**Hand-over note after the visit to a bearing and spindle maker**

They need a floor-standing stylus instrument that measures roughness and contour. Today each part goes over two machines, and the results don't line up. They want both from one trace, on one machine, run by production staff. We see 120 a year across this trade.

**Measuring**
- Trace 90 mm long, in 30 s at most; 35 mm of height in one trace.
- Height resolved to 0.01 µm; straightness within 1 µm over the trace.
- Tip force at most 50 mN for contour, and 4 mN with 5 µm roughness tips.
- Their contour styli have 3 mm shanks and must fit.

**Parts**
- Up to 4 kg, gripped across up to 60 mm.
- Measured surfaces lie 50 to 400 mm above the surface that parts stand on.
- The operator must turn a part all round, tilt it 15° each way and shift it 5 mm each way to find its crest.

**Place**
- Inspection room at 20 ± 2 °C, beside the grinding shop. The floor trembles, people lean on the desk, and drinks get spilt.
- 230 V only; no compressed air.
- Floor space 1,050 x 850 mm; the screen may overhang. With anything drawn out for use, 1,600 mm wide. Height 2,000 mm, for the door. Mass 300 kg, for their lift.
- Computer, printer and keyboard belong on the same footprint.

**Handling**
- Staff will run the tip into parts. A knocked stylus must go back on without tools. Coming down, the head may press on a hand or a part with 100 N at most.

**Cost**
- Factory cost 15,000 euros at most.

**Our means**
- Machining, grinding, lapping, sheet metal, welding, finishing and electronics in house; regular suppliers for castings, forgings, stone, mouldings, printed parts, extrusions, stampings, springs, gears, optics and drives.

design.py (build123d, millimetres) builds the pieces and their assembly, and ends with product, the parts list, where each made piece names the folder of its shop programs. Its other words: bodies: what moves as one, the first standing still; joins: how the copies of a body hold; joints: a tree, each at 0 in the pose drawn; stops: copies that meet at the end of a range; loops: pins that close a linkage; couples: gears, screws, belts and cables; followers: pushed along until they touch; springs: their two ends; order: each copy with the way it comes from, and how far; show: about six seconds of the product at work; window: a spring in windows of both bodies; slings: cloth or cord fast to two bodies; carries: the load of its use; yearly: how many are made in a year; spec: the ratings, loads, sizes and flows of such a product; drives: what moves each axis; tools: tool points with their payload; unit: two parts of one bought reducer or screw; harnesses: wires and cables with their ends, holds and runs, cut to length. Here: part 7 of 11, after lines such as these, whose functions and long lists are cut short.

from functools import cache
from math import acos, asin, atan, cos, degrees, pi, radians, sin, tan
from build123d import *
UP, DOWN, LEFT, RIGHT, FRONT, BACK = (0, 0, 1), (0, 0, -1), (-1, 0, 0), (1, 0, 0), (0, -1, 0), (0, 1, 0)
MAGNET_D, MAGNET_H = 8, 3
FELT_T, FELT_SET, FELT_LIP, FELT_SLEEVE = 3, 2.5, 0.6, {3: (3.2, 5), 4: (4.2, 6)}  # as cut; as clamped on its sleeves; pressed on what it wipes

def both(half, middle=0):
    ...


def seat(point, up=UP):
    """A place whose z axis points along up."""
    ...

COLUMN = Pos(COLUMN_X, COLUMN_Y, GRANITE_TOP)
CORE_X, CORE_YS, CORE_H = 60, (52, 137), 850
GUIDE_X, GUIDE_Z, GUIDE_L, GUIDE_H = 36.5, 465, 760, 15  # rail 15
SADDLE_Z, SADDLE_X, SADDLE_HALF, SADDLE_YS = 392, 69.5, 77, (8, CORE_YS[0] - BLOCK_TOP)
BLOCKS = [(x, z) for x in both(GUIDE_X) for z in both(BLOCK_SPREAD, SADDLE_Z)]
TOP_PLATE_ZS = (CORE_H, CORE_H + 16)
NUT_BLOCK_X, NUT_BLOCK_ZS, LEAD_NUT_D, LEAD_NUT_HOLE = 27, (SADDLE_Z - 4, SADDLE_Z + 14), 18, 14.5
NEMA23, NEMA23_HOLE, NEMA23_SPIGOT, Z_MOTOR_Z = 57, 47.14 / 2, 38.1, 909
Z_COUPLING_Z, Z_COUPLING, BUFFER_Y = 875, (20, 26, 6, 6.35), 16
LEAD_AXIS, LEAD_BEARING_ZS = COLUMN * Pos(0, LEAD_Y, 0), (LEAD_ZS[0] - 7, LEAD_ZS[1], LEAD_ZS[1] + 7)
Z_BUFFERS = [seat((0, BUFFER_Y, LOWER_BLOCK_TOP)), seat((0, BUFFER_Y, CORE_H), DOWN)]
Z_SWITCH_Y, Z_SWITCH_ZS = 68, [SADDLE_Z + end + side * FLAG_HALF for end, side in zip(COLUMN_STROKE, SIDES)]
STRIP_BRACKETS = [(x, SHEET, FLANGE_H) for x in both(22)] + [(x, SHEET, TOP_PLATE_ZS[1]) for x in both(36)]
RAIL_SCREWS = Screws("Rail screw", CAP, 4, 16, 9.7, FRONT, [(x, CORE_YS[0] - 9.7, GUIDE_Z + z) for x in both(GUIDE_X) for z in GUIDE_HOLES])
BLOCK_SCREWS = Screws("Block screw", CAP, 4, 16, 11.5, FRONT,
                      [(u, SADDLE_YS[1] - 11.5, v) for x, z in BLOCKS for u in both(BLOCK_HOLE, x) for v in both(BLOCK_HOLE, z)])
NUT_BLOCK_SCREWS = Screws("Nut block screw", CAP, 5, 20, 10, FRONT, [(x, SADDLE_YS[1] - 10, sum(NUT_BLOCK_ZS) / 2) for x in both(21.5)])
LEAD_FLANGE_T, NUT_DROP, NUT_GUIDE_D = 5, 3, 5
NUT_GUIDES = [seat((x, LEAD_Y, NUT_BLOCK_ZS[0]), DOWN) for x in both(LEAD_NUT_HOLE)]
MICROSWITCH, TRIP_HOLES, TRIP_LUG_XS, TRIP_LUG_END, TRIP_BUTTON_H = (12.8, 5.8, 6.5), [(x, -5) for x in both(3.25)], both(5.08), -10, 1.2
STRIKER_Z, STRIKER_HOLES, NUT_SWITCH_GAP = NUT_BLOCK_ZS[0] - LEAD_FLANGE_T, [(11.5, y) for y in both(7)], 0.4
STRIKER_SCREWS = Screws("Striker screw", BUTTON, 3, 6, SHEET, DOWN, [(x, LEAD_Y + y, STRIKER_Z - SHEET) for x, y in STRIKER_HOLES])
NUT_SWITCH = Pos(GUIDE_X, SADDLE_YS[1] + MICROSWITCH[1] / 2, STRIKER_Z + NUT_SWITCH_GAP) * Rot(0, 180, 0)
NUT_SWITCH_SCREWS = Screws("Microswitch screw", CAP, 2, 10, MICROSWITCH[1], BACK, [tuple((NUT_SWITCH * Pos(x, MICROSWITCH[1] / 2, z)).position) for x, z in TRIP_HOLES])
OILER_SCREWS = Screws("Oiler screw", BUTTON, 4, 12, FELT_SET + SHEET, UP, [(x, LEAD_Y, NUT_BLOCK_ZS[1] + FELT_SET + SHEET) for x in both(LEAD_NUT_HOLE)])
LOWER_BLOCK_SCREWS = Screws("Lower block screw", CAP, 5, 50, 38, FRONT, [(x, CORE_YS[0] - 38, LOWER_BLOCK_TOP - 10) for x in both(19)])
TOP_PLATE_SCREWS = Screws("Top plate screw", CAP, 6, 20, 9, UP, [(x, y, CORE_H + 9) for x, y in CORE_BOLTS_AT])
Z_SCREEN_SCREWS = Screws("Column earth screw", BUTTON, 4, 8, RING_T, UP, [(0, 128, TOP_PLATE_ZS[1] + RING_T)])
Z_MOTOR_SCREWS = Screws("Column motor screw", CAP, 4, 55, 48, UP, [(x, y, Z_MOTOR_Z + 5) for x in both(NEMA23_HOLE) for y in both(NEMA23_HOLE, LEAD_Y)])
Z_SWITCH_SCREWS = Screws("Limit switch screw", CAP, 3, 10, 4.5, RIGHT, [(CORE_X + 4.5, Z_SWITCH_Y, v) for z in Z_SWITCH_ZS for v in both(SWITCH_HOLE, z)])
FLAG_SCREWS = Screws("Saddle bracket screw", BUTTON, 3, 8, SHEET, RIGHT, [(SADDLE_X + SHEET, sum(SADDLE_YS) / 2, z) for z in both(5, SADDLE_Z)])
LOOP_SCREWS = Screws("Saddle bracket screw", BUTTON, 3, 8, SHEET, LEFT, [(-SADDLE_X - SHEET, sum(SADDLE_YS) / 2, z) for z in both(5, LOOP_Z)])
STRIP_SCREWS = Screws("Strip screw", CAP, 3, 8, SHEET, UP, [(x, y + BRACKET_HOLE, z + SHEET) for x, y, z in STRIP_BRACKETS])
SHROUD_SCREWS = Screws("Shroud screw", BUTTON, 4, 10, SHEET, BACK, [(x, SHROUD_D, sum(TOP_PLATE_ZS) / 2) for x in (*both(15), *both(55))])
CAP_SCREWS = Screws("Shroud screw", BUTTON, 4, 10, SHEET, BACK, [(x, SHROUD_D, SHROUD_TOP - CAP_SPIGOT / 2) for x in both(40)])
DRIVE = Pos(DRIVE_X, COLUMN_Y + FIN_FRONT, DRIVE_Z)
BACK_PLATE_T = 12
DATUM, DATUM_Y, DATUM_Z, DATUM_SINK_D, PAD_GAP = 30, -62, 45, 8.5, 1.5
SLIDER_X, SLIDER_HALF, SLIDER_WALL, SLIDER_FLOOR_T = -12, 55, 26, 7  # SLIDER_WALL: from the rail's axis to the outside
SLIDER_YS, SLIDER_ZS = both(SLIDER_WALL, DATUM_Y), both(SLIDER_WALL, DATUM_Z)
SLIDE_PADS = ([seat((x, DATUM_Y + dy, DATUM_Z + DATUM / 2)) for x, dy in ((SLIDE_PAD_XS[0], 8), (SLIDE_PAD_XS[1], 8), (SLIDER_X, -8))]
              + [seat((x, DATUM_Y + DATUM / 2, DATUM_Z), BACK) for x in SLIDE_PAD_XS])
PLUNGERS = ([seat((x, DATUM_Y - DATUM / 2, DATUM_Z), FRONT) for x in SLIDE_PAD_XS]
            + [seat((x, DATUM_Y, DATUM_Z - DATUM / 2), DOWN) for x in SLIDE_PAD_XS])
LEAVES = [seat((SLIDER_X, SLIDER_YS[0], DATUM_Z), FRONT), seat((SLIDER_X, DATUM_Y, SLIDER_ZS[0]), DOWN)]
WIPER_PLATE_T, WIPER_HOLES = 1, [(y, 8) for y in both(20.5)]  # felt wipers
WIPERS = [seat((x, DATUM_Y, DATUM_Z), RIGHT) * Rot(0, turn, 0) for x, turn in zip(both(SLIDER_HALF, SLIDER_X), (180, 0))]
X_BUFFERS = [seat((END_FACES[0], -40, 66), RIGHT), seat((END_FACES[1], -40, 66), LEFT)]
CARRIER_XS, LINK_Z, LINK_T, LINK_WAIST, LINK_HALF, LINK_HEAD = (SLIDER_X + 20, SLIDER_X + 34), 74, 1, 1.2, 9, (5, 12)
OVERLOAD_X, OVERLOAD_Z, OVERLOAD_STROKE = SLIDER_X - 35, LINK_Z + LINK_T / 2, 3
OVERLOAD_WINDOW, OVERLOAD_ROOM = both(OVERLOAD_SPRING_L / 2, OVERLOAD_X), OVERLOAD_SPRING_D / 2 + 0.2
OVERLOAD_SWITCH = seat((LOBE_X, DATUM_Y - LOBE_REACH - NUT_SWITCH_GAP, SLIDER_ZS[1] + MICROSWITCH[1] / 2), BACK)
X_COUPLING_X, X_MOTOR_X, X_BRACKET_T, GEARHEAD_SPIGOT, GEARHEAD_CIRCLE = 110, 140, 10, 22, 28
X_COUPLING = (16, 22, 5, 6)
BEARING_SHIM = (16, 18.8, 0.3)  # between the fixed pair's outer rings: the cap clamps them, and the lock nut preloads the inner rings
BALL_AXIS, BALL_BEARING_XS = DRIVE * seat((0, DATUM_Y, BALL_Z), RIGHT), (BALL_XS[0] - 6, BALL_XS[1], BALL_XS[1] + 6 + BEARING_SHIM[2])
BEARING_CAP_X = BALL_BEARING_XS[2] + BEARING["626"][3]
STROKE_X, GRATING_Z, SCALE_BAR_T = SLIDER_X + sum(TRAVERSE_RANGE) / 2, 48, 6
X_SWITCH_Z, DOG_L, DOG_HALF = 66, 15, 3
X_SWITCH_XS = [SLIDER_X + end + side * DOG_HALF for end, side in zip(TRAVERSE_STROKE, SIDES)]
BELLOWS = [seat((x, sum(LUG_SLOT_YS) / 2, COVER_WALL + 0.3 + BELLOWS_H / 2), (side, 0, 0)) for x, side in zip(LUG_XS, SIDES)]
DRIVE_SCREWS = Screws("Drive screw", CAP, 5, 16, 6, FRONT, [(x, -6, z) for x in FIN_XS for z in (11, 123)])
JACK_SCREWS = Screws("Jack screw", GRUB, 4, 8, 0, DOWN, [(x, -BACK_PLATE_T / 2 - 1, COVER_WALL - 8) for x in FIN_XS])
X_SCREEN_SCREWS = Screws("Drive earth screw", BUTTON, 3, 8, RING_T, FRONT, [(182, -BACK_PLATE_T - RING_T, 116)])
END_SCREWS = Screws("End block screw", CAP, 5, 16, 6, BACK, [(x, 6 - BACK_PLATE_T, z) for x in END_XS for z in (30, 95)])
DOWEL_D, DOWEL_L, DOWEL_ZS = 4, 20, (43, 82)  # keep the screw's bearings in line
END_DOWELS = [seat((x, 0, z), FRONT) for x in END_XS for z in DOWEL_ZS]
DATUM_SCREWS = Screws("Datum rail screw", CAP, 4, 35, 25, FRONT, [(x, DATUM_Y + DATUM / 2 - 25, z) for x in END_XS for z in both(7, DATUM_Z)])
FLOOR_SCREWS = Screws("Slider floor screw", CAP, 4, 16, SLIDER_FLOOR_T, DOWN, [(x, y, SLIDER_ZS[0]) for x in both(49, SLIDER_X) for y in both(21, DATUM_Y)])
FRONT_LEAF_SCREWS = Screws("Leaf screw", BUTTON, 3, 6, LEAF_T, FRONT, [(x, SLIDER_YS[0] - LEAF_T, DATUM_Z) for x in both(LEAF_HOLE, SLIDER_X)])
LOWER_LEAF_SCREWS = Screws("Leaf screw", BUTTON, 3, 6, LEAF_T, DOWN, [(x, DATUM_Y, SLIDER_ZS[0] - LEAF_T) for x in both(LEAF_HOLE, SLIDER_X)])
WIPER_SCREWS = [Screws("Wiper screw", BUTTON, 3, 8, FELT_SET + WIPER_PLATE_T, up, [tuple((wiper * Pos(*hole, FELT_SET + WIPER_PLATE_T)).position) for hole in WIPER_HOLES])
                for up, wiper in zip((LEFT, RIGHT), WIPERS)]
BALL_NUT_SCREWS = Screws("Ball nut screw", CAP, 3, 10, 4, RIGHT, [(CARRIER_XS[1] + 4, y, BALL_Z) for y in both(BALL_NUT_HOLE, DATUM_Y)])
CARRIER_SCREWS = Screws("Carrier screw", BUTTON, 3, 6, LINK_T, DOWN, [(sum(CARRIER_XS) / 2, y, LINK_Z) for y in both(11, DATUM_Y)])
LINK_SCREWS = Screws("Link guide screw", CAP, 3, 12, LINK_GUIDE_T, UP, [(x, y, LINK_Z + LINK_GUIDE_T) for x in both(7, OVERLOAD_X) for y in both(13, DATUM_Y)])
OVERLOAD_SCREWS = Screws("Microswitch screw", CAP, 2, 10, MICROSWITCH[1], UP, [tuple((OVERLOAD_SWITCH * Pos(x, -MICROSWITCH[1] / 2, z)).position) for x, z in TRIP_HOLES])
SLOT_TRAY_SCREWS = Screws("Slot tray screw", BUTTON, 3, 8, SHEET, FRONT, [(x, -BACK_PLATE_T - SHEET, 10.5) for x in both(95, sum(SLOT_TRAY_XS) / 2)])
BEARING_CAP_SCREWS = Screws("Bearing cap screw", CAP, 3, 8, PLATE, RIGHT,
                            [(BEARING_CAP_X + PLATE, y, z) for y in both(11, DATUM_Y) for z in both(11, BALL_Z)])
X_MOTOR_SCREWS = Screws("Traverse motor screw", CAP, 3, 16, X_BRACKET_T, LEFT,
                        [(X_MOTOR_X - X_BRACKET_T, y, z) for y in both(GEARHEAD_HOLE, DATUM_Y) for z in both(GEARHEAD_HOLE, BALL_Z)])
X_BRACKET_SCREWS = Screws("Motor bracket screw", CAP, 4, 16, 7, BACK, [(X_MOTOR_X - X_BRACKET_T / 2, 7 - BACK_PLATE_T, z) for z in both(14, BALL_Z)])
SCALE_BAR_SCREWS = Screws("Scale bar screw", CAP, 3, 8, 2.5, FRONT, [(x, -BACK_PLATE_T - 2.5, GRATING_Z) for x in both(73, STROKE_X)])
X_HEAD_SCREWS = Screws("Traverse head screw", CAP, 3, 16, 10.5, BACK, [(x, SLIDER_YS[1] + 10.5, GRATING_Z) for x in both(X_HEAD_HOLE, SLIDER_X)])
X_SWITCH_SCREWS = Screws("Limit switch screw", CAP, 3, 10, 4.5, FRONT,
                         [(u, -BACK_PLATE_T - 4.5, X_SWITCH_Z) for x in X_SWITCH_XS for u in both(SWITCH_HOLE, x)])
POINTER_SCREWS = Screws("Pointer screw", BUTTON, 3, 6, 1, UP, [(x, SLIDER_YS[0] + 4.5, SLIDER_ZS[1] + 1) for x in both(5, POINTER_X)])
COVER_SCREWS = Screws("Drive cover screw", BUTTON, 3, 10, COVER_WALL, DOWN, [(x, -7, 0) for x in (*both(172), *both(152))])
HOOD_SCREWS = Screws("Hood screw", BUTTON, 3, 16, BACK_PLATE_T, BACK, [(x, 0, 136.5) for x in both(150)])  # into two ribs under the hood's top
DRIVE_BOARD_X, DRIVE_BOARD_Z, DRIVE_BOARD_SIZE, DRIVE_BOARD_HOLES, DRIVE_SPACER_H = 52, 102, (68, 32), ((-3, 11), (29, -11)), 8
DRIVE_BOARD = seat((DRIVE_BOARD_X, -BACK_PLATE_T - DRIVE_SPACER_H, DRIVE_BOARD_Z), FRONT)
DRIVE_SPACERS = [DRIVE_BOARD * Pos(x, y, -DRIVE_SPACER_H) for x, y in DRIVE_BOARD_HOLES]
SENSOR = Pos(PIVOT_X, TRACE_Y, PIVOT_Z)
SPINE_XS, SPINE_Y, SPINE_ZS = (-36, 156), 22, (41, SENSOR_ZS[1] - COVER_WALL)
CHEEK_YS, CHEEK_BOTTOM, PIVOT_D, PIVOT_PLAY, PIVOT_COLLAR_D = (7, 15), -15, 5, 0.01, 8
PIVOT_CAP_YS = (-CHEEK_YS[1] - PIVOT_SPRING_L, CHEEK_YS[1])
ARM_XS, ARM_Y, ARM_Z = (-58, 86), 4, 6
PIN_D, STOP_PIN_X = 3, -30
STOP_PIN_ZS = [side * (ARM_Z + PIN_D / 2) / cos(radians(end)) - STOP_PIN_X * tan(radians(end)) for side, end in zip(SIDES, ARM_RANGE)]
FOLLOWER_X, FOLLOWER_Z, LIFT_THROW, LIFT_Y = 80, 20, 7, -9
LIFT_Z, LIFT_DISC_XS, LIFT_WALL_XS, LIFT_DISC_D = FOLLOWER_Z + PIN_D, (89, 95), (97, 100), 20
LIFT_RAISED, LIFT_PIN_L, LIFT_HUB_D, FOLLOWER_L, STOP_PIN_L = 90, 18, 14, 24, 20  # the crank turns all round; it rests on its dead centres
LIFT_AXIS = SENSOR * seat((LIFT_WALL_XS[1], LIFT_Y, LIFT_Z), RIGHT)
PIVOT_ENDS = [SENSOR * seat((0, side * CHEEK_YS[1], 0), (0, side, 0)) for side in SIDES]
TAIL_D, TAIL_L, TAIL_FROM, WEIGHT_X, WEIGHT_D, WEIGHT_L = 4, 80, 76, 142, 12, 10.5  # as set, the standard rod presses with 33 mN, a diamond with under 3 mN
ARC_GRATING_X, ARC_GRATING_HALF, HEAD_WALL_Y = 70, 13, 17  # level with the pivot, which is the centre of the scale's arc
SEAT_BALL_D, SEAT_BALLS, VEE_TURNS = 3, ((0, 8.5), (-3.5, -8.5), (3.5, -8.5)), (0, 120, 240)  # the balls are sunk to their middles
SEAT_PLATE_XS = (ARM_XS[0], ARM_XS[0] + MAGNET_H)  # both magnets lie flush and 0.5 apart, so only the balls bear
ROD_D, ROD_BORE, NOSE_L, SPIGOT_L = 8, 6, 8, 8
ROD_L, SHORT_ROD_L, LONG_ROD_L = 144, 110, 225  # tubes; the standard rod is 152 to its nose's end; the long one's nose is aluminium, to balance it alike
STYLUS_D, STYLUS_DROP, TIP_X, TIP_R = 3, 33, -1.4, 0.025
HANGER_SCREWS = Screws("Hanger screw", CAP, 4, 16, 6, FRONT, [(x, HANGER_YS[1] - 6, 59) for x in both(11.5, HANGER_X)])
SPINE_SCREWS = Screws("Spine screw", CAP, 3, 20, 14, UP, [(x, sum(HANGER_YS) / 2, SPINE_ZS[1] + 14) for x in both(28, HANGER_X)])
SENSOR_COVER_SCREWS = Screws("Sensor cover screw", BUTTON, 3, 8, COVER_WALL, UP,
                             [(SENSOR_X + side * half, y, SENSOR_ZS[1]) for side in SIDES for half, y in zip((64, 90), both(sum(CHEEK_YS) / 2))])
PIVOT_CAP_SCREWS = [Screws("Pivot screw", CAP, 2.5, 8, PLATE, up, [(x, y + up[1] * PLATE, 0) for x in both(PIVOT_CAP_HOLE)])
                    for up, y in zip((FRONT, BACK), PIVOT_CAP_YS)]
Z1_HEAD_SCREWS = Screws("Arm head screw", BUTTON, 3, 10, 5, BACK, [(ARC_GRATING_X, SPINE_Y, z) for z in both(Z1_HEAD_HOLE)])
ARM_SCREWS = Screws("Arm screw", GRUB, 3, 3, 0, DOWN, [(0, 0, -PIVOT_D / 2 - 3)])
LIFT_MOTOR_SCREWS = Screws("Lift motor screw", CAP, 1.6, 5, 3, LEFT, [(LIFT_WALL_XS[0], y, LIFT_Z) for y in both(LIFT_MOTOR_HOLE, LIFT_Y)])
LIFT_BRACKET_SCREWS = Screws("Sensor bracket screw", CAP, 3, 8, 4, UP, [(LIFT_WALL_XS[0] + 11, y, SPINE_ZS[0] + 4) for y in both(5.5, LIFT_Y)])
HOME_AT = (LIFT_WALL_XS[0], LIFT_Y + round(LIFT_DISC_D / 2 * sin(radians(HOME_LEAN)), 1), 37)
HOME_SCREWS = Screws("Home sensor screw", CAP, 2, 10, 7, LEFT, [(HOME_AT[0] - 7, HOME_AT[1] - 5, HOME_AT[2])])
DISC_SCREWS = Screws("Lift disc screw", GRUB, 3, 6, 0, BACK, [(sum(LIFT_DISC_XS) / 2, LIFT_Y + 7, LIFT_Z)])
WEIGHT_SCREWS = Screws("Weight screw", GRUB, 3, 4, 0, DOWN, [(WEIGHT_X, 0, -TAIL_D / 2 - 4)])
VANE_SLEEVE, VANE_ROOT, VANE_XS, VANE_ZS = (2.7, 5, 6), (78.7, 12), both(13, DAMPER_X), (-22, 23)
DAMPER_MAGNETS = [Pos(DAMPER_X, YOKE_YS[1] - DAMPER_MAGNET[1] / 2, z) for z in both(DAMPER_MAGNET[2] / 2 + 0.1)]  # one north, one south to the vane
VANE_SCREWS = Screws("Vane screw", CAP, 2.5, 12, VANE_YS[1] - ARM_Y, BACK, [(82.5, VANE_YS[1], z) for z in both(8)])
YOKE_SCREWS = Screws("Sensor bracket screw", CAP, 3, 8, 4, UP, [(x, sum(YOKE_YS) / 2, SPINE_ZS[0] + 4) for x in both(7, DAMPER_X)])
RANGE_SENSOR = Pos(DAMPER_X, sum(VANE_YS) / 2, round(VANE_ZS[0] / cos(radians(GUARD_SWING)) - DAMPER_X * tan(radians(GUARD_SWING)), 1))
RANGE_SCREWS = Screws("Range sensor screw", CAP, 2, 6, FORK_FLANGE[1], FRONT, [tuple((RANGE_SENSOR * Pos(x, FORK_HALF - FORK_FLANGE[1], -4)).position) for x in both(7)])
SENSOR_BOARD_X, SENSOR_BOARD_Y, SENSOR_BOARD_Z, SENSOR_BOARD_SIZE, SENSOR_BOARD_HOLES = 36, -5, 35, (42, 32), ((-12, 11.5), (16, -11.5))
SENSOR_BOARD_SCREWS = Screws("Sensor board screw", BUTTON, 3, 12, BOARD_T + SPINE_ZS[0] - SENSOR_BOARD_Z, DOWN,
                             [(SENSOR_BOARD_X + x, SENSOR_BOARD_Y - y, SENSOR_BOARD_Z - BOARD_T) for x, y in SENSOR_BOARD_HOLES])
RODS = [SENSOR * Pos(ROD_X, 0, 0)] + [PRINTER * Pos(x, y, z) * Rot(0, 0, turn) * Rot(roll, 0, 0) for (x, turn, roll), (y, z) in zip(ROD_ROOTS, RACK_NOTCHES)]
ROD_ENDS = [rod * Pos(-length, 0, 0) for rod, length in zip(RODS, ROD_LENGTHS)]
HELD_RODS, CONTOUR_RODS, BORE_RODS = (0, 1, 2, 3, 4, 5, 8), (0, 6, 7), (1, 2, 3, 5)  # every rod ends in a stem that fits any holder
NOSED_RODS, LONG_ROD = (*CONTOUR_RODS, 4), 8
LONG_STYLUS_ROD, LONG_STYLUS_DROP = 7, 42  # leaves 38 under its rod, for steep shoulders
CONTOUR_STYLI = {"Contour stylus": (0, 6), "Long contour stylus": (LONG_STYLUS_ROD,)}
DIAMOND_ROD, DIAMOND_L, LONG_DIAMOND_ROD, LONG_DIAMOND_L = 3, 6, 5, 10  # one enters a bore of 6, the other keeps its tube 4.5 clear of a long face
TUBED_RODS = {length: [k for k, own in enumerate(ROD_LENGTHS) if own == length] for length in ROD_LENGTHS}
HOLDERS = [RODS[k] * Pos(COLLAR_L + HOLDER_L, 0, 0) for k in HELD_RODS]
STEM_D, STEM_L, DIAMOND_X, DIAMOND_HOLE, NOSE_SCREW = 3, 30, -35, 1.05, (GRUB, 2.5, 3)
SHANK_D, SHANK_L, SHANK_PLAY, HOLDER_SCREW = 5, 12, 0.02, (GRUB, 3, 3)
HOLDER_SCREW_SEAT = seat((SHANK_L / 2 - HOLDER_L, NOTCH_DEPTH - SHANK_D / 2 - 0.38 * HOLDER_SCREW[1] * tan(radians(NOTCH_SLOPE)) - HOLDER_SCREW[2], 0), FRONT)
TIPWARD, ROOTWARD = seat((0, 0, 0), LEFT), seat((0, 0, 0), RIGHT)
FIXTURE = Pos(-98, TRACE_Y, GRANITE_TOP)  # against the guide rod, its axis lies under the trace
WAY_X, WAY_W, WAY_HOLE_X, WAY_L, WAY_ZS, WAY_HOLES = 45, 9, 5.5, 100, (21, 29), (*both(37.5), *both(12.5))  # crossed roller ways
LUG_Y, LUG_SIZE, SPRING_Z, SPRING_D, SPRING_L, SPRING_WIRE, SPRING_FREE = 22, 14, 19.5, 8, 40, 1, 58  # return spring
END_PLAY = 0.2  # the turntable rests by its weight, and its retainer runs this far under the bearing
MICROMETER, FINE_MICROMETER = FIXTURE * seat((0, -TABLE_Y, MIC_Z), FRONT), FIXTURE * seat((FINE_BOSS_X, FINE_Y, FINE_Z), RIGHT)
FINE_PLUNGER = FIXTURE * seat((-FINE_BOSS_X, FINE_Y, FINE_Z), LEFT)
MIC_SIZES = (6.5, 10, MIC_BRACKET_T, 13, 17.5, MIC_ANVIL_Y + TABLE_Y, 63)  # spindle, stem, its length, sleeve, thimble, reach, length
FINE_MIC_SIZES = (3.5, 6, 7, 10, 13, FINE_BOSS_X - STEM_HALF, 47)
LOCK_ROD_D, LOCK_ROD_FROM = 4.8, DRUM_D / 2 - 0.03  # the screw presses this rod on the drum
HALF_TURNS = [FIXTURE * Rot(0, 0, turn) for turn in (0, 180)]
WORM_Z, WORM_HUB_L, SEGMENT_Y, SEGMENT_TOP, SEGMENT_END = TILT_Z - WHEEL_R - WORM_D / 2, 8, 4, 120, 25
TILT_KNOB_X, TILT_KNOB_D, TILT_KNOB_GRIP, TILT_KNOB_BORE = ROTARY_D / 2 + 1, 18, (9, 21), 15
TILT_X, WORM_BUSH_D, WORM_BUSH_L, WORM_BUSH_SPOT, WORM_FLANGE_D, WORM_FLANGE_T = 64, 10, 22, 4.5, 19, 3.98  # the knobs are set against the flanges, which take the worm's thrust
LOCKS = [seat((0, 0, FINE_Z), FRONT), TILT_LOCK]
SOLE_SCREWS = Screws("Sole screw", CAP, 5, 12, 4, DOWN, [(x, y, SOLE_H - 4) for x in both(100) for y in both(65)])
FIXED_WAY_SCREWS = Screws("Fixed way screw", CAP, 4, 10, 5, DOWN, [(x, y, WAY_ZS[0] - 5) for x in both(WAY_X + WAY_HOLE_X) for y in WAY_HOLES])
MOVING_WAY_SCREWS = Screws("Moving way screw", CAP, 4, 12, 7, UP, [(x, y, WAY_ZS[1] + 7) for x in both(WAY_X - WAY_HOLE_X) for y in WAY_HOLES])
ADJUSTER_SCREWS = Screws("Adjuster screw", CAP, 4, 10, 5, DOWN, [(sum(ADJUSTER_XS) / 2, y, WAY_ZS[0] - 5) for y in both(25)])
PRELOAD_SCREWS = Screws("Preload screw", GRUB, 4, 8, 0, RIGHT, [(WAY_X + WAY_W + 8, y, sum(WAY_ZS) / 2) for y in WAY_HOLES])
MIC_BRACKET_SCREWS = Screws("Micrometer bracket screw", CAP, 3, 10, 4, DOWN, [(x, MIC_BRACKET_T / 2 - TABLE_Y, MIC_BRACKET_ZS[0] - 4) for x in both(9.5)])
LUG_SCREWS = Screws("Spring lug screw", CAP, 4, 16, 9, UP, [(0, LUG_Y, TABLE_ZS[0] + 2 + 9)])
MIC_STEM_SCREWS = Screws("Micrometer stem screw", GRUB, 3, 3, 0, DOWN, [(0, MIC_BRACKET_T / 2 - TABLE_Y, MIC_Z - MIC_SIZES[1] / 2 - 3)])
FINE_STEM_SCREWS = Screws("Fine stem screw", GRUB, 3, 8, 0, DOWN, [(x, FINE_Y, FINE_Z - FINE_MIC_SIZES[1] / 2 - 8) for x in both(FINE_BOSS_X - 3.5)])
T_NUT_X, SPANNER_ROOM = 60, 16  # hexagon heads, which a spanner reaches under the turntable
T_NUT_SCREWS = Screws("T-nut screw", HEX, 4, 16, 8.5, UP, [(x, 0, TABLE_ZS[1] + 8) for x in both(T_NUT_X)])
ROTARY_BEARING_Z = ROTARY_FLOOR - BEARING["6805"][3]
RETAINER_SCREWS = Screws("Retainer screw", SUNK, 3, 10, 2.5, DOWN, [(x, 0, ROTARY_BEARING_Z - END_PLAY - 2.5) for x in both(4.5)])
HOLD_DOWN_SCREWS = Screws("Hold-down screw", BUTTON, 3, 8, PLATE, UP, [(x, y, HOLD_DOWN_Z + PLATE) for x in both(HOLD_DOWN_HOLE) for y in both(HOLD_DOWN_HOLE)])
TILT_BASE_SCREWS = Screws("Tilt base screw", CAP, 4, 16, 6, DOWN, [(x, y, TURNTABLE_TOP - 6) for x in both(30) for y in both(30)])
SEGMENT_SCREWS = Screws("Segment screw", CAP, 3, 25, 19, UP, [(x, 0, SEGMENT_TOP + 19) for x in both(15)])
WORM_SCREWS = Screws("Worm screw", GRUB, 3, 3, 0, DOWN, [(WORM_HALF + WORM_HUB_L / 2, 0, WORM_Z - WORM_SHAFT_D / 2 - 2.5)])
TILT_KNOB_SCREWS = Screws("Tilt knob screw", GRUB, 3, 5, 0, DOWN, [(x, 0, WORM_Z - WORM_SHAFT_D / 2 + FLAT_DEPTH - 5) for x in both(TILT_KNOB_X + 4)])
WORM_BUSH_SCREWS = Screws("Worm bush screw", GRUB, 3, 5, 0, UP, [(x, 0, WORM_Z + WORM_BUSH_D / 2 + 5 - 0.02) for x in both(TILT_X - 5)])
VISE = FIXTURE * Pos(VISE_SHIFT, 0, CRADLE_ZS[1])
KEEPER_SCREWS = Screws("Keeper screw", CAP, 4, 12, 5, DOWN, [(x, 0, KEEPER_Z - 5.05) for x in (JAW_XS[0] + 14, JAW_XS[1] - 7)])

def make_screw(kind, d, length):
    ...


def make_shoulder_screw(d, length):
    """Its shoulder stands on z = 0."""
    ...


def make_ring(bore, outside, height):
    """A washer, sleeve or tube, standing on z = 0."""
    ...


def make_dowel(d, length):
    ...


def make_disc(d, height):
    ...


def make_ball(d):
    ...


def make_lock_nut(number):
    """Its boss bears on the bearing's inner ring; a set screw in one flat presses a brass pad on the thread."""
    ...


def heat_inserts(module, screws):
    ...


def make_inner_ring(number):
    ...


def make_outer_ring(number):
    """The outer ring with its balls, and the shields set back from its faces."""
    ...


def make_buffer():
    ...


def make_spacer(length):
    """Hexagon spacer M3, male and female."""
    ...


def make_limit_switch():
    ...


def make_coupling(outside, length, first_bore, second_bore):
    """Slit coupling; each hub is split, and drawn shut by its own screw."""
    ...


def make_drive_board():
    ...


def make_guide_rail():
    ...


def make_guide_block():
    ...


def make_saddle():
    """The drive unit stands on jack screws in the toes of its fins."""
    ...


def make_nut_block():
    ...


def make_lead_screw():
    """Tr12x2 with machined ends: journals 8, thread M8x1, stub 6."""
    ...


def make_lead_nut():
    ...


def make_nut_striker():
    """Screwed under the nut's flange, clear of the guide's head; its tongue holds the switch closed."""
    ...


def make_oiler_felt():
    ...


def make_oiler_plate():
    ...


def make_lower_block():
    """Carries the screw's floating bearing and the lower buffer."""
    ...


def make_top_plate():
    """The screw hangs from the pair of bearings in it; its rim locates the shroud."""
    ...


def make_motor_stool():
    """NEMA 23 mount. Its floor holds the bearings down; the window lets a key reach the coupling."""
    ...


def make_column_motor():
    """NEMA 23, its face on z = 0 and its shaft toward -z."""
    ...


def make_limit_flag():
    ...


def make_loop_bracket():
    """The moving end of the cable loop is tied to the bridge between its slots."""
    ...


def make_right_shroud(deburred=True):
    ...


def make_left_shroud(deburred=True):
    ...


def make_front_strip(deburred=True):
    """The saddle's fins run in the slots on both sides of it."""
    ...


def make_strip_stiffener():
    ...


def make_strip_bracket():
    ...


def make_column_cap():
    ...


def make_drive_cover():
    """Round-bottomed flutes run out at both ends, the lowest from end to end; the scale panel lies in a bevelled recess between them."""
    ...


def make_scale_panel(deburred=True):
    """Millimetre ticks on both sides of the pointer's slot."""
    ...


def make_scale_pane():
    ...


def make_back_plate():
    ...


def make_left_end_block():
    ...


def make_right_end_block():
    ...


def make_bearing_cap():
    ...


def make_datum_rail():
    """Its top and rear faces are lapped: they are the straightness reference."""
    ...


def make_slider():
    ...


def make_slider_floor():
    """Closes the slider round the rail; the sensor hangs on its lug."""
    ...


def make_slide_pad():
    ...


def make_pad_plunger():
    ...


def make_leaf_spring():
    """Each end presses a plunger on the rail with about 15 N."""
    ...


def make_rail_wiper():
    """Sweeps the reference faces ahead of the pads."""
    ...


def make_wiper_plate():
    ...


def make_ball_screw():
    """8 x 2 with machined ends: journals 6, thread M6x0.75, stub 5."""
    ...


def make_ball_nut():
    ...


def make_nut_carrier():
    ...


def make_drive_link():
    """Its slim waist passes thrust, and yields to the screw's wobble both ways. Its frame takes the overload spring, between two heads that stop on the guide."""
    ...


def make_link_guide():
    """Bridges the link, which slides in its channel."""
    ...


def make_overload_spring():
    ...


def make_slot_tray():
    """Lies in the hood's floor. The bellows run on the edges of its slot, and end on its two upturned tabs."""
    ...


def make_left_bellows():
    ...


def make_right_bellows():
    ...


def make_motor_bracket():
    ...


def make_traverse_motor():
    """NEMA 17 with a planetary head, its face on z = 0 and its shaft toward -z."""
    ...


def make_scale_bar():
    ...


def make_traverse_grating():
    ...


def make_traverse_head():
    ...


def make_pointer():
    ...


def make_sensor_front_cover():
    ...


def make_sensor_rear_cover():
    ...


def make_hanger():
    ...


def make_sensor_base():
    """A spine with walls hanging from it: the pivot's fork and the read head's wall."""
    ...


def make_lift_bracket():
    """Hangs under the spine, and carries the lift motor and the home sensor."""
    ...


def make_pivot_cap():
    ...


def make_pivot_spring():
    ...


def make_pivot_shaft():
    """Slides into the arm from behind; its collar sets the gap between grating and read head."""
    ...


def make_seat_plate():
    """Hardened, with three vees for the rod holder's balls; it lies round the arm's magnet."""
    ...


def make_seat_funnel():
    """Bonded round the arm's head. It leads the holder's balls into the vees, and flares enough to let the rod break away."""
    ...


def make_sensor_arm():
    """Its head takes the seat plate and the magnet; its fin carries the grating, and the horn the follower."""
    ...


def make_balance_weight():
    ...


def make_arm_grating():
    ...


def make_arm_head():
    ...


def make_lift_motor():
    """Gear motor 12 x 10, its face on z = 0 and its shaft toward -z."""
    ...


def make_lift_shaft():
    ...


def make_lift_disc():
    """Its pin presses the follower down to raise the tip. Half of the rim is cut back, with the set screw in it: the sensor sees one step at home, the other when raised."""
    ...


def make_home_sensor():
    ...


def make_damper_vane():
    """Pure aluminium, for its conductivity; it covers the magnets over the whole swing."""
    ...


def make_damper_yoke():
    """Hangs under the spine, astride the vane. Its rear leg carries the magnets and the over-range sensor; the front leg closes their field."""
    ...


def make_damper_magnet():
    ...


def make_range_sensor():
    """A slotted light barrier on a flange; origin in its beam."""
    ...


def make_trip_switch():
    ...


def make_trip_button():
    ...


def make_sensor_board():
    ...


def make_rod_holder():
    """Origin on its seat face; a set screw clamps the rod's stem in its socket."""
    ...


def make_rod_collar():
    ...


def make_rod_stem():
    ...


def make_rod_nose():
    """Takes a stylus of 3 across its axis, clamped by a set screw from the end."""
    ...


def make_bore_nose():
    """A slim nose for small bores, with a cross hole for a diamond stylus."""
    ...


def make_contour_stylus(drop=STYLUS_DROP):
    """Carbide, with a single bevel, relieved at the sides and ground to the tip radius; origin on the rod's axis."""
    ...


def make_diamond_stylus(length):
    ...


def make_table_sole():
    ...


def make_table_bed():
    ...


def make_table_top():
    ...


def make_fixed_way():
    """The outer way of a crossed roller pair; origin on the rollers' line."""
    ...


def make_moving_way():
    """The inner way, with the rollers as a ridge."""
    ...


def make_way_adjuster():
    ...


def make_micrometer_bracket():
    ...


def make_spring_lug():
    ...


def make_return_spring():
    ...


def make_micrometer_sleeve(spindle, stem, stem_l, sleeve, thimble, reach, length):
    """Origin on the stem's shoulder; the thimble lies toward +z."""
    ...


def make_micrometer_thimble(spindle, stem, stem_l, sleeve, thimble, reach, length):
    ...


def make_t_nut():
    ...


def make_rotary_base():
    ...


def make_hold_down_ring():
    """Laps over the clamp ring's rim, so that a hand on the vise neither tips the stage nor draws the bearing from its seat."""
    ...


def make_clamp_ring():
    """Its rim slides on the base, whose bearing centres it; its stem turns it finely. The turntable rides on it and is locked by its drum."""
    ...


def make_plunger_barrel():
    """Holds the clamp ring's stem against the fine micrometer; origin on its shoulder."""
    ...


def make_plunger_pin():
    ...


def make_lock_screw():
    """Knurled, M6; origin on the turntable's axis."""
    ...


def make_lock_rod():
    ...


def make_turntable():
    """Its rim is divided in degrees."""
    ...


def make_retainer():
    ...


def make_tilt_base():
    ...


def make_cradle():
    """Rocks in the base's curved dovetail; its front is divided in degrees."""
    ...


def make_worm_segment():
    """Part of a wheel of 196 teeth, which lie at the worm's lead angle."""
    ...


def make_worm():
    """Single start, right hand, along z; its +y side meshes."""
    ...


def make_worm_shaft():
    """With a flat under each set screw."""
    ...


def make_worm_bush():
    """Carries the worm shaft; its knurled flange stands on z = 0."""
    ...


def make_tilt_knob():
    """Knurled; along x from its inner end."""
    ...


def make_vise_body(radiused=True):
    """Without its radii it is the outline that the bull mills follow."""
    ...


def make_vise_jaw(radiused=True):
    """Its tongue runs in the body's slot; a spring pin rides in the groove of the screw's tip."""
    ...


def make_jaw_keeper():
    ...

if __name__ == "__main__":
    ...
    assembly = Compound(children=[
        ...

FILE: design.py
        *[COLUMN * Pos(x, CORE_YS[0], GUIDE_Z) * make_guide_rail() for x in both(GUIDE_X)],  # Guide rail
        *RAIL_SCREWS.on(COLUMN),  # Rail screw

        *[COLUMN * Pos(x, CORE_YS[0], z) * Rot(0, 180 * (z < SADDLE_Z), 0) * make_guide_block() for x, z in BLOCKS],  # Guide block
        *BLOCK_SCREWS.on(COLUMN),  # Block screw
        COLUMN * make_saddle(),  # Saddle-1
        COLUMN * make_nut_block(),  # Nut block-1
        *NUT_BLOCK_SCREWS.on(COLUMN),  # Nut block screw
        LEAD_AXIS * make_lead_screw(),  # Lead screw-1
        LEAD_AXIS * Pos(0, 0, NUT_BLOCK_ZS[0]) * make_lead_nut(),  # Lead nut-1
        LEAD_AXIS * Pos(0, 0, NUT_BLOCK_ZS[1]) * make_oiler_felt(),  # Oiler felt-1
        *[LEAD_AXIS * Pos(x, 0, NUT_BLOCK_ZS[1]) * make_ring(*FELT_SLEEVE[4], FELT_SET) for x in both(LEAD_NUT_HOLE)],  # Oiler sleeve
        LEAD_AXIS * Pos(0, 0, NUT_BLOCK_ZS[1] + FELT_SET) * make_oiler_plate(),  # Oiler plate-1
        *OILER_SCREWS.on(COLUMN),  # Oiler screw
        *[COLUMN * place * make_shoulder_screw(NUT_GUIDE_D, LEAD_FLANGE_T + NUT_DROP) for place in NUT_GUIDES],  # Nut guide
        LEAD_AXIS * Pos(0, 0, STRIKER_Z) * make_nut_striker(),  # Nut striker-1
        *STRIKER_SCREWS.on(COLUMN),  # Striker screw
        COLUMN * NUT_SWITCH * make_trip_switch(),  # Nut switch-1
        COLUMN * NUT_SWITCH * Pos(0, 0, NUT_SWITCH_GAP - TRIP_BUTTON_H) * make_trip_button(),  # Nut switch button-1
        *[*NUT_SWITCH_SCREWS.on(COLUMN), *OVERLOAD_SCREWS.on(DRIVE)],  # Microswitch screw
        *Z_SCREEN_SCREWS.on(COLUMN),  # Column earth screw
        COLUMN * make_lower_block(),  # Lower block-1
        *LOWER_BLOCK_SCREWS.on(COLUMN),  # Lower block screw
        COLUMN * make_top_plate(),  # Top plate-1
        *TOP_PLATE_SCREWS.on(COLUMN),  # Top plate screw
        *[LEAD_AXIS * Pos(0, 0, z) * make_inner_ring("608") for z in LEAD_BEARING_ZS],  # Column bearing inner
        *[LEAD_AXIS * Pos(0, 0, z) * make_outer_ring("608") for z in LEAD_BEARING_ZS],  # Column bearing outer
        LEAD_AXIS * Pos(0, 0, TOP_PLATE_ZS[1]) * make_lock_nut("608"),  # Column lock nut-1
        LEAD_AXIS * Pos(0, 0, Z_COUPLING_Z) * make_coupling(*Z_COUPLING),  # Column coupling-1
        COLUMN * make_motor_stool(),  # Motor stool-1
        LEAD_AXIS * Pos(0, 0, Z_MOTOR_Z) * make_column_motor(),  # Column motor-1
        LEAD_AXIS * Pos(0, 0, Z_MOTOR_Z - 21) * make_disc(Z_COUPLING[3], 50),  # Column motor shaft-1
        *Z_MOTOR_SCREWS.on(COLUMN),  # Column motor screw
        *[COLUMN * place * make_buffer() for place in Z_BUFFERS],  # Column buffer
        *[COLUMN * seat((CORE_X, Z_SWITCH_Y, z), RIGHT) * Rot(0, 0, 90) * make_limit_switch() for z in Z_SWITCH_ZS],  # Column switch
        *[*Z_SWITCH_SCREWS.on(COLUMN), *X_SWITCH_SCREWS.on(DRIVE)],  # Limit switch screw
        COLUMN * make_limit_flag(),  # Limit flag-1
        *[*FLAG_SCREWS.on(COLUMN), *LOOP_SCREWS.on(COLUMN)],  # Saddle bracket screw
        COLUMN * make_loop_bracket(),  # Loop bracket-1
        COLUMN * make_left_shroud(),  # Left shroud-1
        COLUMN * make_right_shroud(),  # Right shroud-1
        *[*SHROUD_SCREWS.on(COLUMN), *CAP_SCREWS.on(COLUMN)],  # Shroud screw
        COLUMN * make_front_strip(),  # Front strip-1
        COLUMN * make_strip_stiffener(),  # Strip stiffener-1
        *[COLUMN * Pos(point) * make_strip_bracket() for point in STRIP_BRACKETS],  # Strip bracket
        *STRIP_SCREWS.on(COLUMN),  # Strip screw
        COLUMN * make_column_cap(),  # Column cap-1
        *heat_inserts(COLUMN, CAP_SCREWS),  # Cap insert

        DRIVE * make_back_plate(),  # Back plate-1
        *DRIVE_SCREWS.on(DRIVE),  # Drive screw
        DRIVE * make_left_end_block(),  # Left end block-1
        DRIVE * make_right_end_block(),  # Right end block-1
        *[DRIVE * place * make_dowel(DOWEL_D, DOWEL_L) for place in END_DOWELS],  # End block dowel
        *END_SCREWS.on(DRIVE),  # End block screw
        DRIVE * make_datum_rail(),  # Datum rail-1
        *DATUM_SCREWS.on(DRIVE),  # Datum rail screw
        DRIVE * make_slider(),  # Slider-1
        DRIVE * make_slider_floor(),  # Slider floor-1
        *FLOOR_SCREWS.on(DRIVE),  # Slider floor screw
        *[DRIVE * place * make_slide_pad() for place in SLIDE_PADS],  # Slide pad
        *[DRIVE * place * make_pad_plunger() for place in PLUNGERS],  # Pad plunger
        *[DRIVE * place * make_leaf_spring() for place in LEAVES],  # Leaf spring
        *[*FRONT_LEAF_SCREWS.on(DRIVE), *LOWER_LEAF_SCREWS.on(DRIVE)],  # Leaf screw
        *[DRIVE * place * make_rail_wiper() for place in WIPERS],  # Rail wiper
        *[DRIVE * place * Pos(hole) * make_ring(*FELT_SLEEVE[3], FELT_SET) for place in WIPERS for hole in WIPER_HOLES],  # Wiper sleeve
        *[DRIVE * place * Pos(0, 0, FELT_SET) * make_wiper_plate() for place in WIPERS],  # Wiper plate
        *[*WIPER_SCREWS[0].on(DRIVE), *WIPER_SCREWS[1].on(DRIVE)],  # Wiper screw
        BALL_AXIS * make_ball_screw(),  # Ball screw-1
        BALL_AXIS * Pos(0, 0, CARRIER_XS[1]) * make_ball_nut(),  # Ball nut-1
        *BALL_NUT_SCREWS.on(DRIVE),  # Ball nut screw
        DRIVE * make_nut_carrier(),  # Nut carrier-1
        DRIVE * make_drive_link(),  # Drive link-1
        *CARRIER_SCREWS.on(DRIVE),  # Carrier screw
        DRIVE * make_link_guide(),  # Link guide-1
        *LINK_SCREWS.on(DRIVE),  # Link guide screw
        DRIVE * seat((OVERLOAD_WINDOW[0], DATUM_Y, OVERLOAD_Z), RIGHT) * make_overload_spring(),  # Overload spring-1
        DRIVE * OVERLOAD_SWITCH * make_trip_switch(),  # Overload switch-1
        DRIVE * OVERLOAD_SWITCH * Pos(0, 0, NUT_SWITCH_GAP - TRIP_BUTTON_H) * make_trip_button(),  # Overload button-1
        DRIVE * make_slot_tray(),  # Slot tray-1
        *SLOT_TRAY_SCREWS.on(DRIVE),  # Slot tray screw
        DRIVE * BELLOWS[0] * make_left_bellows(),  # Left bellows-1
        DRIVE * BELLOWS[1] * make_right_bellows(),  # Right bellows-1
        *[BALL_AXIS * Pos(0, 0, x) * make_inner_ring("626") for x in BALL_BEARING_XS],  # Traverse bearing inner
        *[BALL_AXIS * Pos(0, 0, x) * make_outer_ring("626") for x in BALL_BEARING_XS],  # Traverse bearing outer
        DRIVE * make_bearing_cap(),  # Bearing cap-1
        *JACK_SCREWS.on(DRIVE),  # Jack screw
        *X_SCREEN_SCREWS.on(DRIVE),  # Drive earth screw
        *heat_inserts(DRIVE, HOOD_SCREWS),  # Hood insert
        *HOOD_SCREWS.on(DRIVE),  # Hood screw
        *BEARING_CAP_SCREWS.on(DRIVE),  # Bearing cap screw
        BALL_AXIS * Pos(0, 0, BALL_BEARING_XS[2] - BEARING_SHIM[2]) * make_ring(*BEARING_SHIM),  # Bearing shim-1
        BALL_AXIS * Pos(0, 0, BEARING_CAP_X) * make_lock_nut("626"),  # Traverse lock nut-1
        BALL_AXIS * Pos(0, 0, X_COUPLING_X) * make_coupling(*X_COUPLING),  # Traverse coupling-1
        DRIVE * make_motor_bracket(),  # Motor bracket-1
        *X_BRACKET_SCREWS.on(DRIVE),  # Motor bracket screw
        BALL_AXIS * Pos(0, 0, X_MOTOR_X) * make_traverse_motor(),  # Traverse motor-1
        BALL_AXIS * Pos(0, 0, X_MOTOR_X - 18) * make_disc(X_COUPLING[3], 37),  # Traverse motor shaft-1
        *X_MOTOR_SCREWS.on(DRIVE),  # Traverse motor screw
        *[DRIVE * place * make_buffer() for place in X_BUFFERS],  # Traverse buffer
        DRIVE * make_scale_bar(),  # Scale bar-1
        *SCALE_BAR_SCREWS.on(DRIVE),  # Scale bar screw
        DRIVE * Pos(STROKE_X, -BACK_PLATE_T - SCALE_BAR_T, GRATING_Z) * make_traverse_grating(),  # Traverse grating-1
        DRIVE * Pos(SLIDER_X, SLIDER_YS[1], GRATING_Z) * make_traverse_head(),  # Traverse read head-1
        *X_HEAD_SCREWS.on(DRIVE),  # Traverse head screw
        *[DRIVE * seat((x, -BACK_PLATE_T, X_SWITCH_Z), FRONT) * make_limit_switch() for x in X_SWITCH_XS],  # Traverse switch
        DRIVE * seat((SLIDER_X, SLIDER_YS[1], X_SWITCH_Z), BACK) * make_spacer(DOG_L),  # Limit dog-1
        *[DRIVE * place * make_spacer(DRIVE_SPACER_H) for place in DRIVE_SPACERS],  # Drive board spacer
        DRIVE * DRIVE_BOARD * make_drive_board(),  # Drive board-1
        DRIVE * make_pointer(),  # Pointer-1
        *POINTER_SCREWS.on(DRIVE),  # Pointer screw
        DRIVE * make_drive_cover(),  # Drive cover-1
        DRIVE * make_scale_panel(),  # Scale panel-1
        DRIVE * make_scale_pane(),  # Scale pane-1
        *COVER_SCREWS.on(DRIVE),  # Drive cover screw

        SENSOR * make_hanger(),  # Hanger-1
        *HANGER_SCREWS.on(SENSOR),  # Hanger screw
        SENSOR * make_sensor_base(),  # Sensor base-1
        SENSOR * make_lift_bracket(),  # Lift bracket-1
        *[*LIFT_BRACKET_SCREWS.on(SENSOR), *YOKE_SCREWS.on(SENSOR)],  # Sensor bracket screw
        *[SENSOR * mouth * make_ring(3.2, 6, SPINE_ZS[0] - SENSOR_BOARD_Z) for mouth in SENSOR_BOARD_SCREWS.mouths],  # Sensor board sleeve
        *SPINE_SCREWS.on(SENSOR),  # Spine screw
        SENSOR * make_sensor_front_cover(),  # Sensor front cover-1
        SENSOR * make_sensor_rear_cover(),  # Sensor rear cover-1
        *SENSOR_COVER_SCREWS.on(SENSOR),  # Sensor cover screw
        SENSOR * seat((0, 0, 0), BACK) * make_pivot_shaft(),  # Pivot shaft-1
        *[end * Rot(180, 0, 0) * make_inner_ring("684") for end in PIVOT_ENDS],  # Pivot bearing inner
        *[end * Rot(180, 0, 0) * make_outer_ring("684") for end in PIVOT_ENDS],  # Pivot bearing outer
        PIVOT_ENDS[0] * make_pivot_spring(),  # Pivot spring-1
        *[SENSOR * seat((0, y, 0), up) * make_pivot_cap() for y, up in zip(PIVOT_CAP_YS, (FRONT, BACK))],  # Pivot cap
        *[*PIVOT_CAP_SCREWS[0].on(SENSOR), *PIVOT_CAP_SCREWS[1].on(SENSOR)],  # Pivot screw
        SENSOR * make_sensor_arm(),  # Sensor arm-1
        SENSOR * make_seat_plate(),  # Seat plate-1
        SENSOR * seat((SEAT_PLATE_XS[0], 0, 0), RIGHT) * make_disc(MAGNET_D, MAGNET_H),  # Arm magnet-1
        SENSOR * make_seat_funnel(),  # Seat funnel-1
        *ARM_SCREWS.on(SENSOR),  # Arm screw
        SENSOR * seat((FOLLOWER_X, ARM_Y, FOLLOWER_Z), FRONT) * make_dowel(PIN_D, FOLLOWER_L),  # Follower pin-1
        SENSOR * seat((TAIL_FROM, 0, 0), RIGHT) * make_dowel(TAIL_D, TAIL_L),  # Tail rod-1
        SENSOR * Pos(WEIGHT_X, 0, 0) * make_balance_weight(),  # Balance weight-1
        *WEIGHT_SCREWS.on(SENSOR),  # Weight screw
        *[SENSOR * seat((STOP_PIN_X, CHEEK_YS[1], z), FRONT) * make_dowel(PIN_D, STOP_PIN_L) for z in STOP_PIN_ZS],  # Arm stop
        SENSOR * Pos(ARC_GRATING_X, ARM_Y, 0) * make_arm_grating(),  # Arm grating-1
        SENSOR * Pos(ARC_GRATING_X, HEAD_WALL_Y, 0) * make_arm_head(),  # Arm read head-1
        *Z1_HEAD_SCREWS.on(SENSOR),  # Arm head screw
        LIFT_AXIS * make_lift_motor(),  # Lift motor-1
        LIFT_AXIS * make_lift_shaft(),  # Lift motor shaft-1
        *LIFT_MOTOR_SCREWS.on(SENSOR),  # Lift motor screw
        SENSOR * Pos(LIFT_DISC_XS[0], LIFT_Y, LIFT_Z) * make_lift_disc(),  # Lift disc-1
        *DISC_SCREWS.on(SENSOR),  # Lift disc screw
        SENSOR * seat((LIFT_DISC_XS[1], LIFT_Y - LIFT_THROW, LIFT_Z), LEFT) * make_dowel(PIN_D, LIFT_PIN_L),  # Lift pin-1
        SENSOR * Pos(HOME_AT) * make_home_sensor(),  # Home sensor-1
        SENSOR * make_damper_vane(),  # Damper vane-1
        *[SENSOR * mouth * make_ring(*VANE_SLEEVE) for mouth in VANE_SCREWS.mouths],  # Vane sleeve
        *VANE_SCREWS.on(SENSOR),  # Vane screw
        SENSOR * make_damper_yoke(),  # Damper yoke-1
        *[SENSOR * place * make_damper_magnet() for place in DAMPER_MAGNETS],  # Damper magnet
        SENSOR * RANGE_SENSOR * make_range_sensor(),  # Range sensor-1
        *RANGE_SCREWS.on(SENSOR),  # Range sensor screw
        *HOME_SCREWS.on(SENSOR),  # Home sensor screw

        SENSOR * seat((SENSOR_BOARD_X, SENSOR_BOARD_Y, SENSOR_BOARD_Z), DOWN) * make_sensor_board(),  # Sensor board-1
        *SENSOR_BOARD_SCREWS.on(SENSOR),  # Sensor board screw

        *[holder * make_rod_holder() for holder in HOLDERS],  # Rod holder
        *[holder * TIPWARD * make_disc(MAGNET_D, MAGNET_H) for holder in HOLDERS],  # Rod magnet
        *[holder * Pos(0, y, z) * make_ball(SEAT_BALL_D) for holder in HOLDERS for y, z in SEAT_BALLS],  # Seat ball
        *[RODS[k] * ROOTWARD * make_rod_collar() for k in HELD_RODS],  # Rod collar
        *[RODS[k] * TIPWARD * make_ring(ROD_BORE, ROD_D, ROD_L) for k in TUBED_RODS[ROD_L]],  # Rod tube
        *[RODS[k] * TIPWARD * make_ring(ROD_BORE, ROD_D, SHORT_ROD_L) for k in TUBED_RODS[SHORT_ROD_L]],  # Short rod tube
        *[RODS[k] * TIPWARD * make_ring(ROD_BORE, ROD_D, LONG_ROD_L) for k in TUBED_RODS[LONG_ROD_L]],  # Long rod tube
        *[ROD_ENDS[k] * TIPWARD * make_rod_nose() for k in NOSED_RODS],  # Rod nose
        *[ROD_ENDS[k] * TIPWARD * make_bore_nose() for k in BORE_RODS],  # Bore nose
        ROD_ENDS[LONG_ROD] * TIPWARD * make_rod_nose(),  # Light nose-1
        *[rod * ROOTWARD * make_rod_stem() for rod in RODS],  # Rod stem
        *[holder * HOLDER_SCREW_SEAT * make_screw(*HOLDER_SCREW) for holder in HOLDERS],  # Holder screw
        *[ROD_ENDS[k] * Pos(-NOSE_L / 2, 0, 0) * make_contour_stylus() for k in CONTOUR_STYLI["Contour stylus"]],  # Contour stylus
        ROD_ENDS[LONG_STYLUS_ROD] * Pos(-NOSE_L / 2, 0, 0) * make_contour_stylus(LONG_STYLUS_DROP),  # Long contour stylus-1
        *[ROD_ENDS[k] * TIPWARD * Pos(0, 0, (NOSE_L + STYLUS_D) / 2 + NOSE_SCREW[2]) * make_screw(*NOSE_SCREW) for k in CONTOUR_RODS],  # Stylus screw
        ROD_ENDS[DIAMOND_ROD] * Pos(DIAMOND_X, 0, 0) * make_diamond_stylus(DIAMOND_L),  # Diamond stylus-1
        ROD_ENDS[LONG_DIAMOND_ROD] * Pos(DIAMOND_X, 0, 0) * make_diamond_stylus(LONG_DIAMOND_L),  # Long diamond stylus-1

        FIXTURE * make_table_sole(),  # Table sole-1
        FIXTURE * make_table_bed(),  # Table bed-1
        *SOLE_SCREWS.on(FIXTURE),  # Sole screw
        FIXTURE * make_table_top(),  # Table top-1
        *[turn * Pos(WAY_X, 0, sum(WAY_ZS) / 2) * make_fixed_way() for turn in HALF_TURNS],  # Fixed way
        *[turn * Pos(WAY_X, 0, sum(WAY_ZS) / 2) * make_moving_way() for turn in HALF_TURNS],  # Moving way
        *FIXED_WAY_SCREWS.on(FIXTURE),  # Fixed way screw
        *MOVING_WAY_SCREWS.on(FIXTURE),  # Moving way screw
        FIXTURE * make_micrometer_bracket(),  # Micrometer bracket-1
        *MIC_BRACKET_SCREWS.on(FIXTURE),  # Micrometer bracket screw
        MICROMETER * make_micrometer_sleeve(*MIC_SIZES),  # Micrometer sleeve-1
        MICROMETER * make_micrometer_thimble(*MIC_SIZES),  # Micrometer thimble-1
        *MIC_STEM_SCREWS.on(FIXTURE),  # Micrometer stem screw
        FIXTURE * make_spring_lug(),  # Spring lug-1
        *LUG_SCREWS.on(FIXTURE),  # Spring lug screw
        FIXTURE * seat((0, LUG_Y + LUG_SIZE / 2, SPRING_Z), BACK) * make_return_spring(),  # Return spring-1
        *[FIXTURE * Pos(x, 0, 0) * make_t_nut() for x in both(T_NUT_X)],  # T-nut
        *T_NUT_SCREWS.on(FIXTURE),  # T-nut screw
        FIXTURE * make_rotary_base(),  # Rotary base-1
        FIXTURE * make_hold_down_ring(),  # Hold-down ring-1
        *HOLD_DOWN_SCREWS.on(FIXTURE),  # Hold-down screw
        FIXTURE * Pos(0, 0, ROTARY_BEARING_Z) * make_inner_ring("6805"),  # Table bearing inner-1
        FIXTURE * Pos(0, 0, ROTARY_BEARING_Z) * make_outer_ring("6805"),  # Table bearing outer-1
        FIXTURE * make_clamp_ring(),  # Clamp ring-1
        *[FIXTURE * place * make_lock_screw() for place in LOCKS],  # Lock screw
        *[FIXTURE * place * Pos(0, 0, LOCK_ROD_FROM) * make_lock_rod() for place in LOCKS],  # Lock rod
        FIXTURE * make_way_adjuster(),  # Way adjuster-1
        *ADJUSTER_SCREWS.on(FIXTURE),  # Adjuster screw
        *PRELOAD_SCREWS.on(FIXTURE),  # Preload screw
        FINE_MICROMETER * make_micrometer_sleeve(*FINE_MIC_SIZES),  # Fine sleeve-1
        FINE_MICROMETER * make_micrometer_thimble(*FINE_MIC_SIZES),  # Fine thimble-1
        FINE_PLUNGER * make_plunger_barrel(),  # Plunger barrel-1
        FINE_PLUNGER * make_plunger_pin(),  # Plunger pin-1
        *FINE_STEM_SCREWS.on(FIXTURE),  # Fine stem screw
        FIXTURE * make_turntable(),  # Turntable-1
        FIXTURE * Pos(0, 0, ROTARY_BEARING_Z - END_PLAY) * make_retainer(),  # Retainer-1
        *RETAINER_SCREWS.on(FIXTURE),  # Retainer screw
        FIXTURE * make_tilt_base(),  # Tilt base-1
        *TILT_BASE_SCREWS.on(FIXTURE),  # Tilt base screw
        FIXTURE * make_cradle(),  # Cradle-1
        FIXTURE * make_worm_segment(),  # Worm segment-1
        *SEGMENT_SCREWS.on(FIXTURE),  # Segment screw
        FIXTURE * seat((0, 0, WORM_Z), RIGHT) * make_worm(),  # Worm-1
        FIXTURE * Pos(0, 0, WORM_Z) * make_worm_shaft(),  # Worm shaft-1
        *[turn * seat((TILT_X, 0, WORM_Z), RIGHT) * make_worm_bush() for turn in HALF_TURNS],  # Worm bush
        *WORM_BUSH_SCREWS.on(FIXTURE),  # Worm bush screw
        *WORM_SCREWS.on(FIXTURE),  # Worm screw
        *[turn * Pos(TILT_KNOB_X, 0, WORM_Z) * make_tilt_knob() for turn in HALF_TURNS],  # Tilt knob
        *TILT_KNOB_SCREWS.on(FIXTURE),  # Tilt knob screw
        VISE * make_vise_body(),  # Vise body-1
        VISE * make_vise_jaw(),  # Vise jaw-1
        VISE * make_jaw_keeper(),  # Jaw keeper-1
        *KEEPER_SCREWS.on(VISE),  # Keeper screw
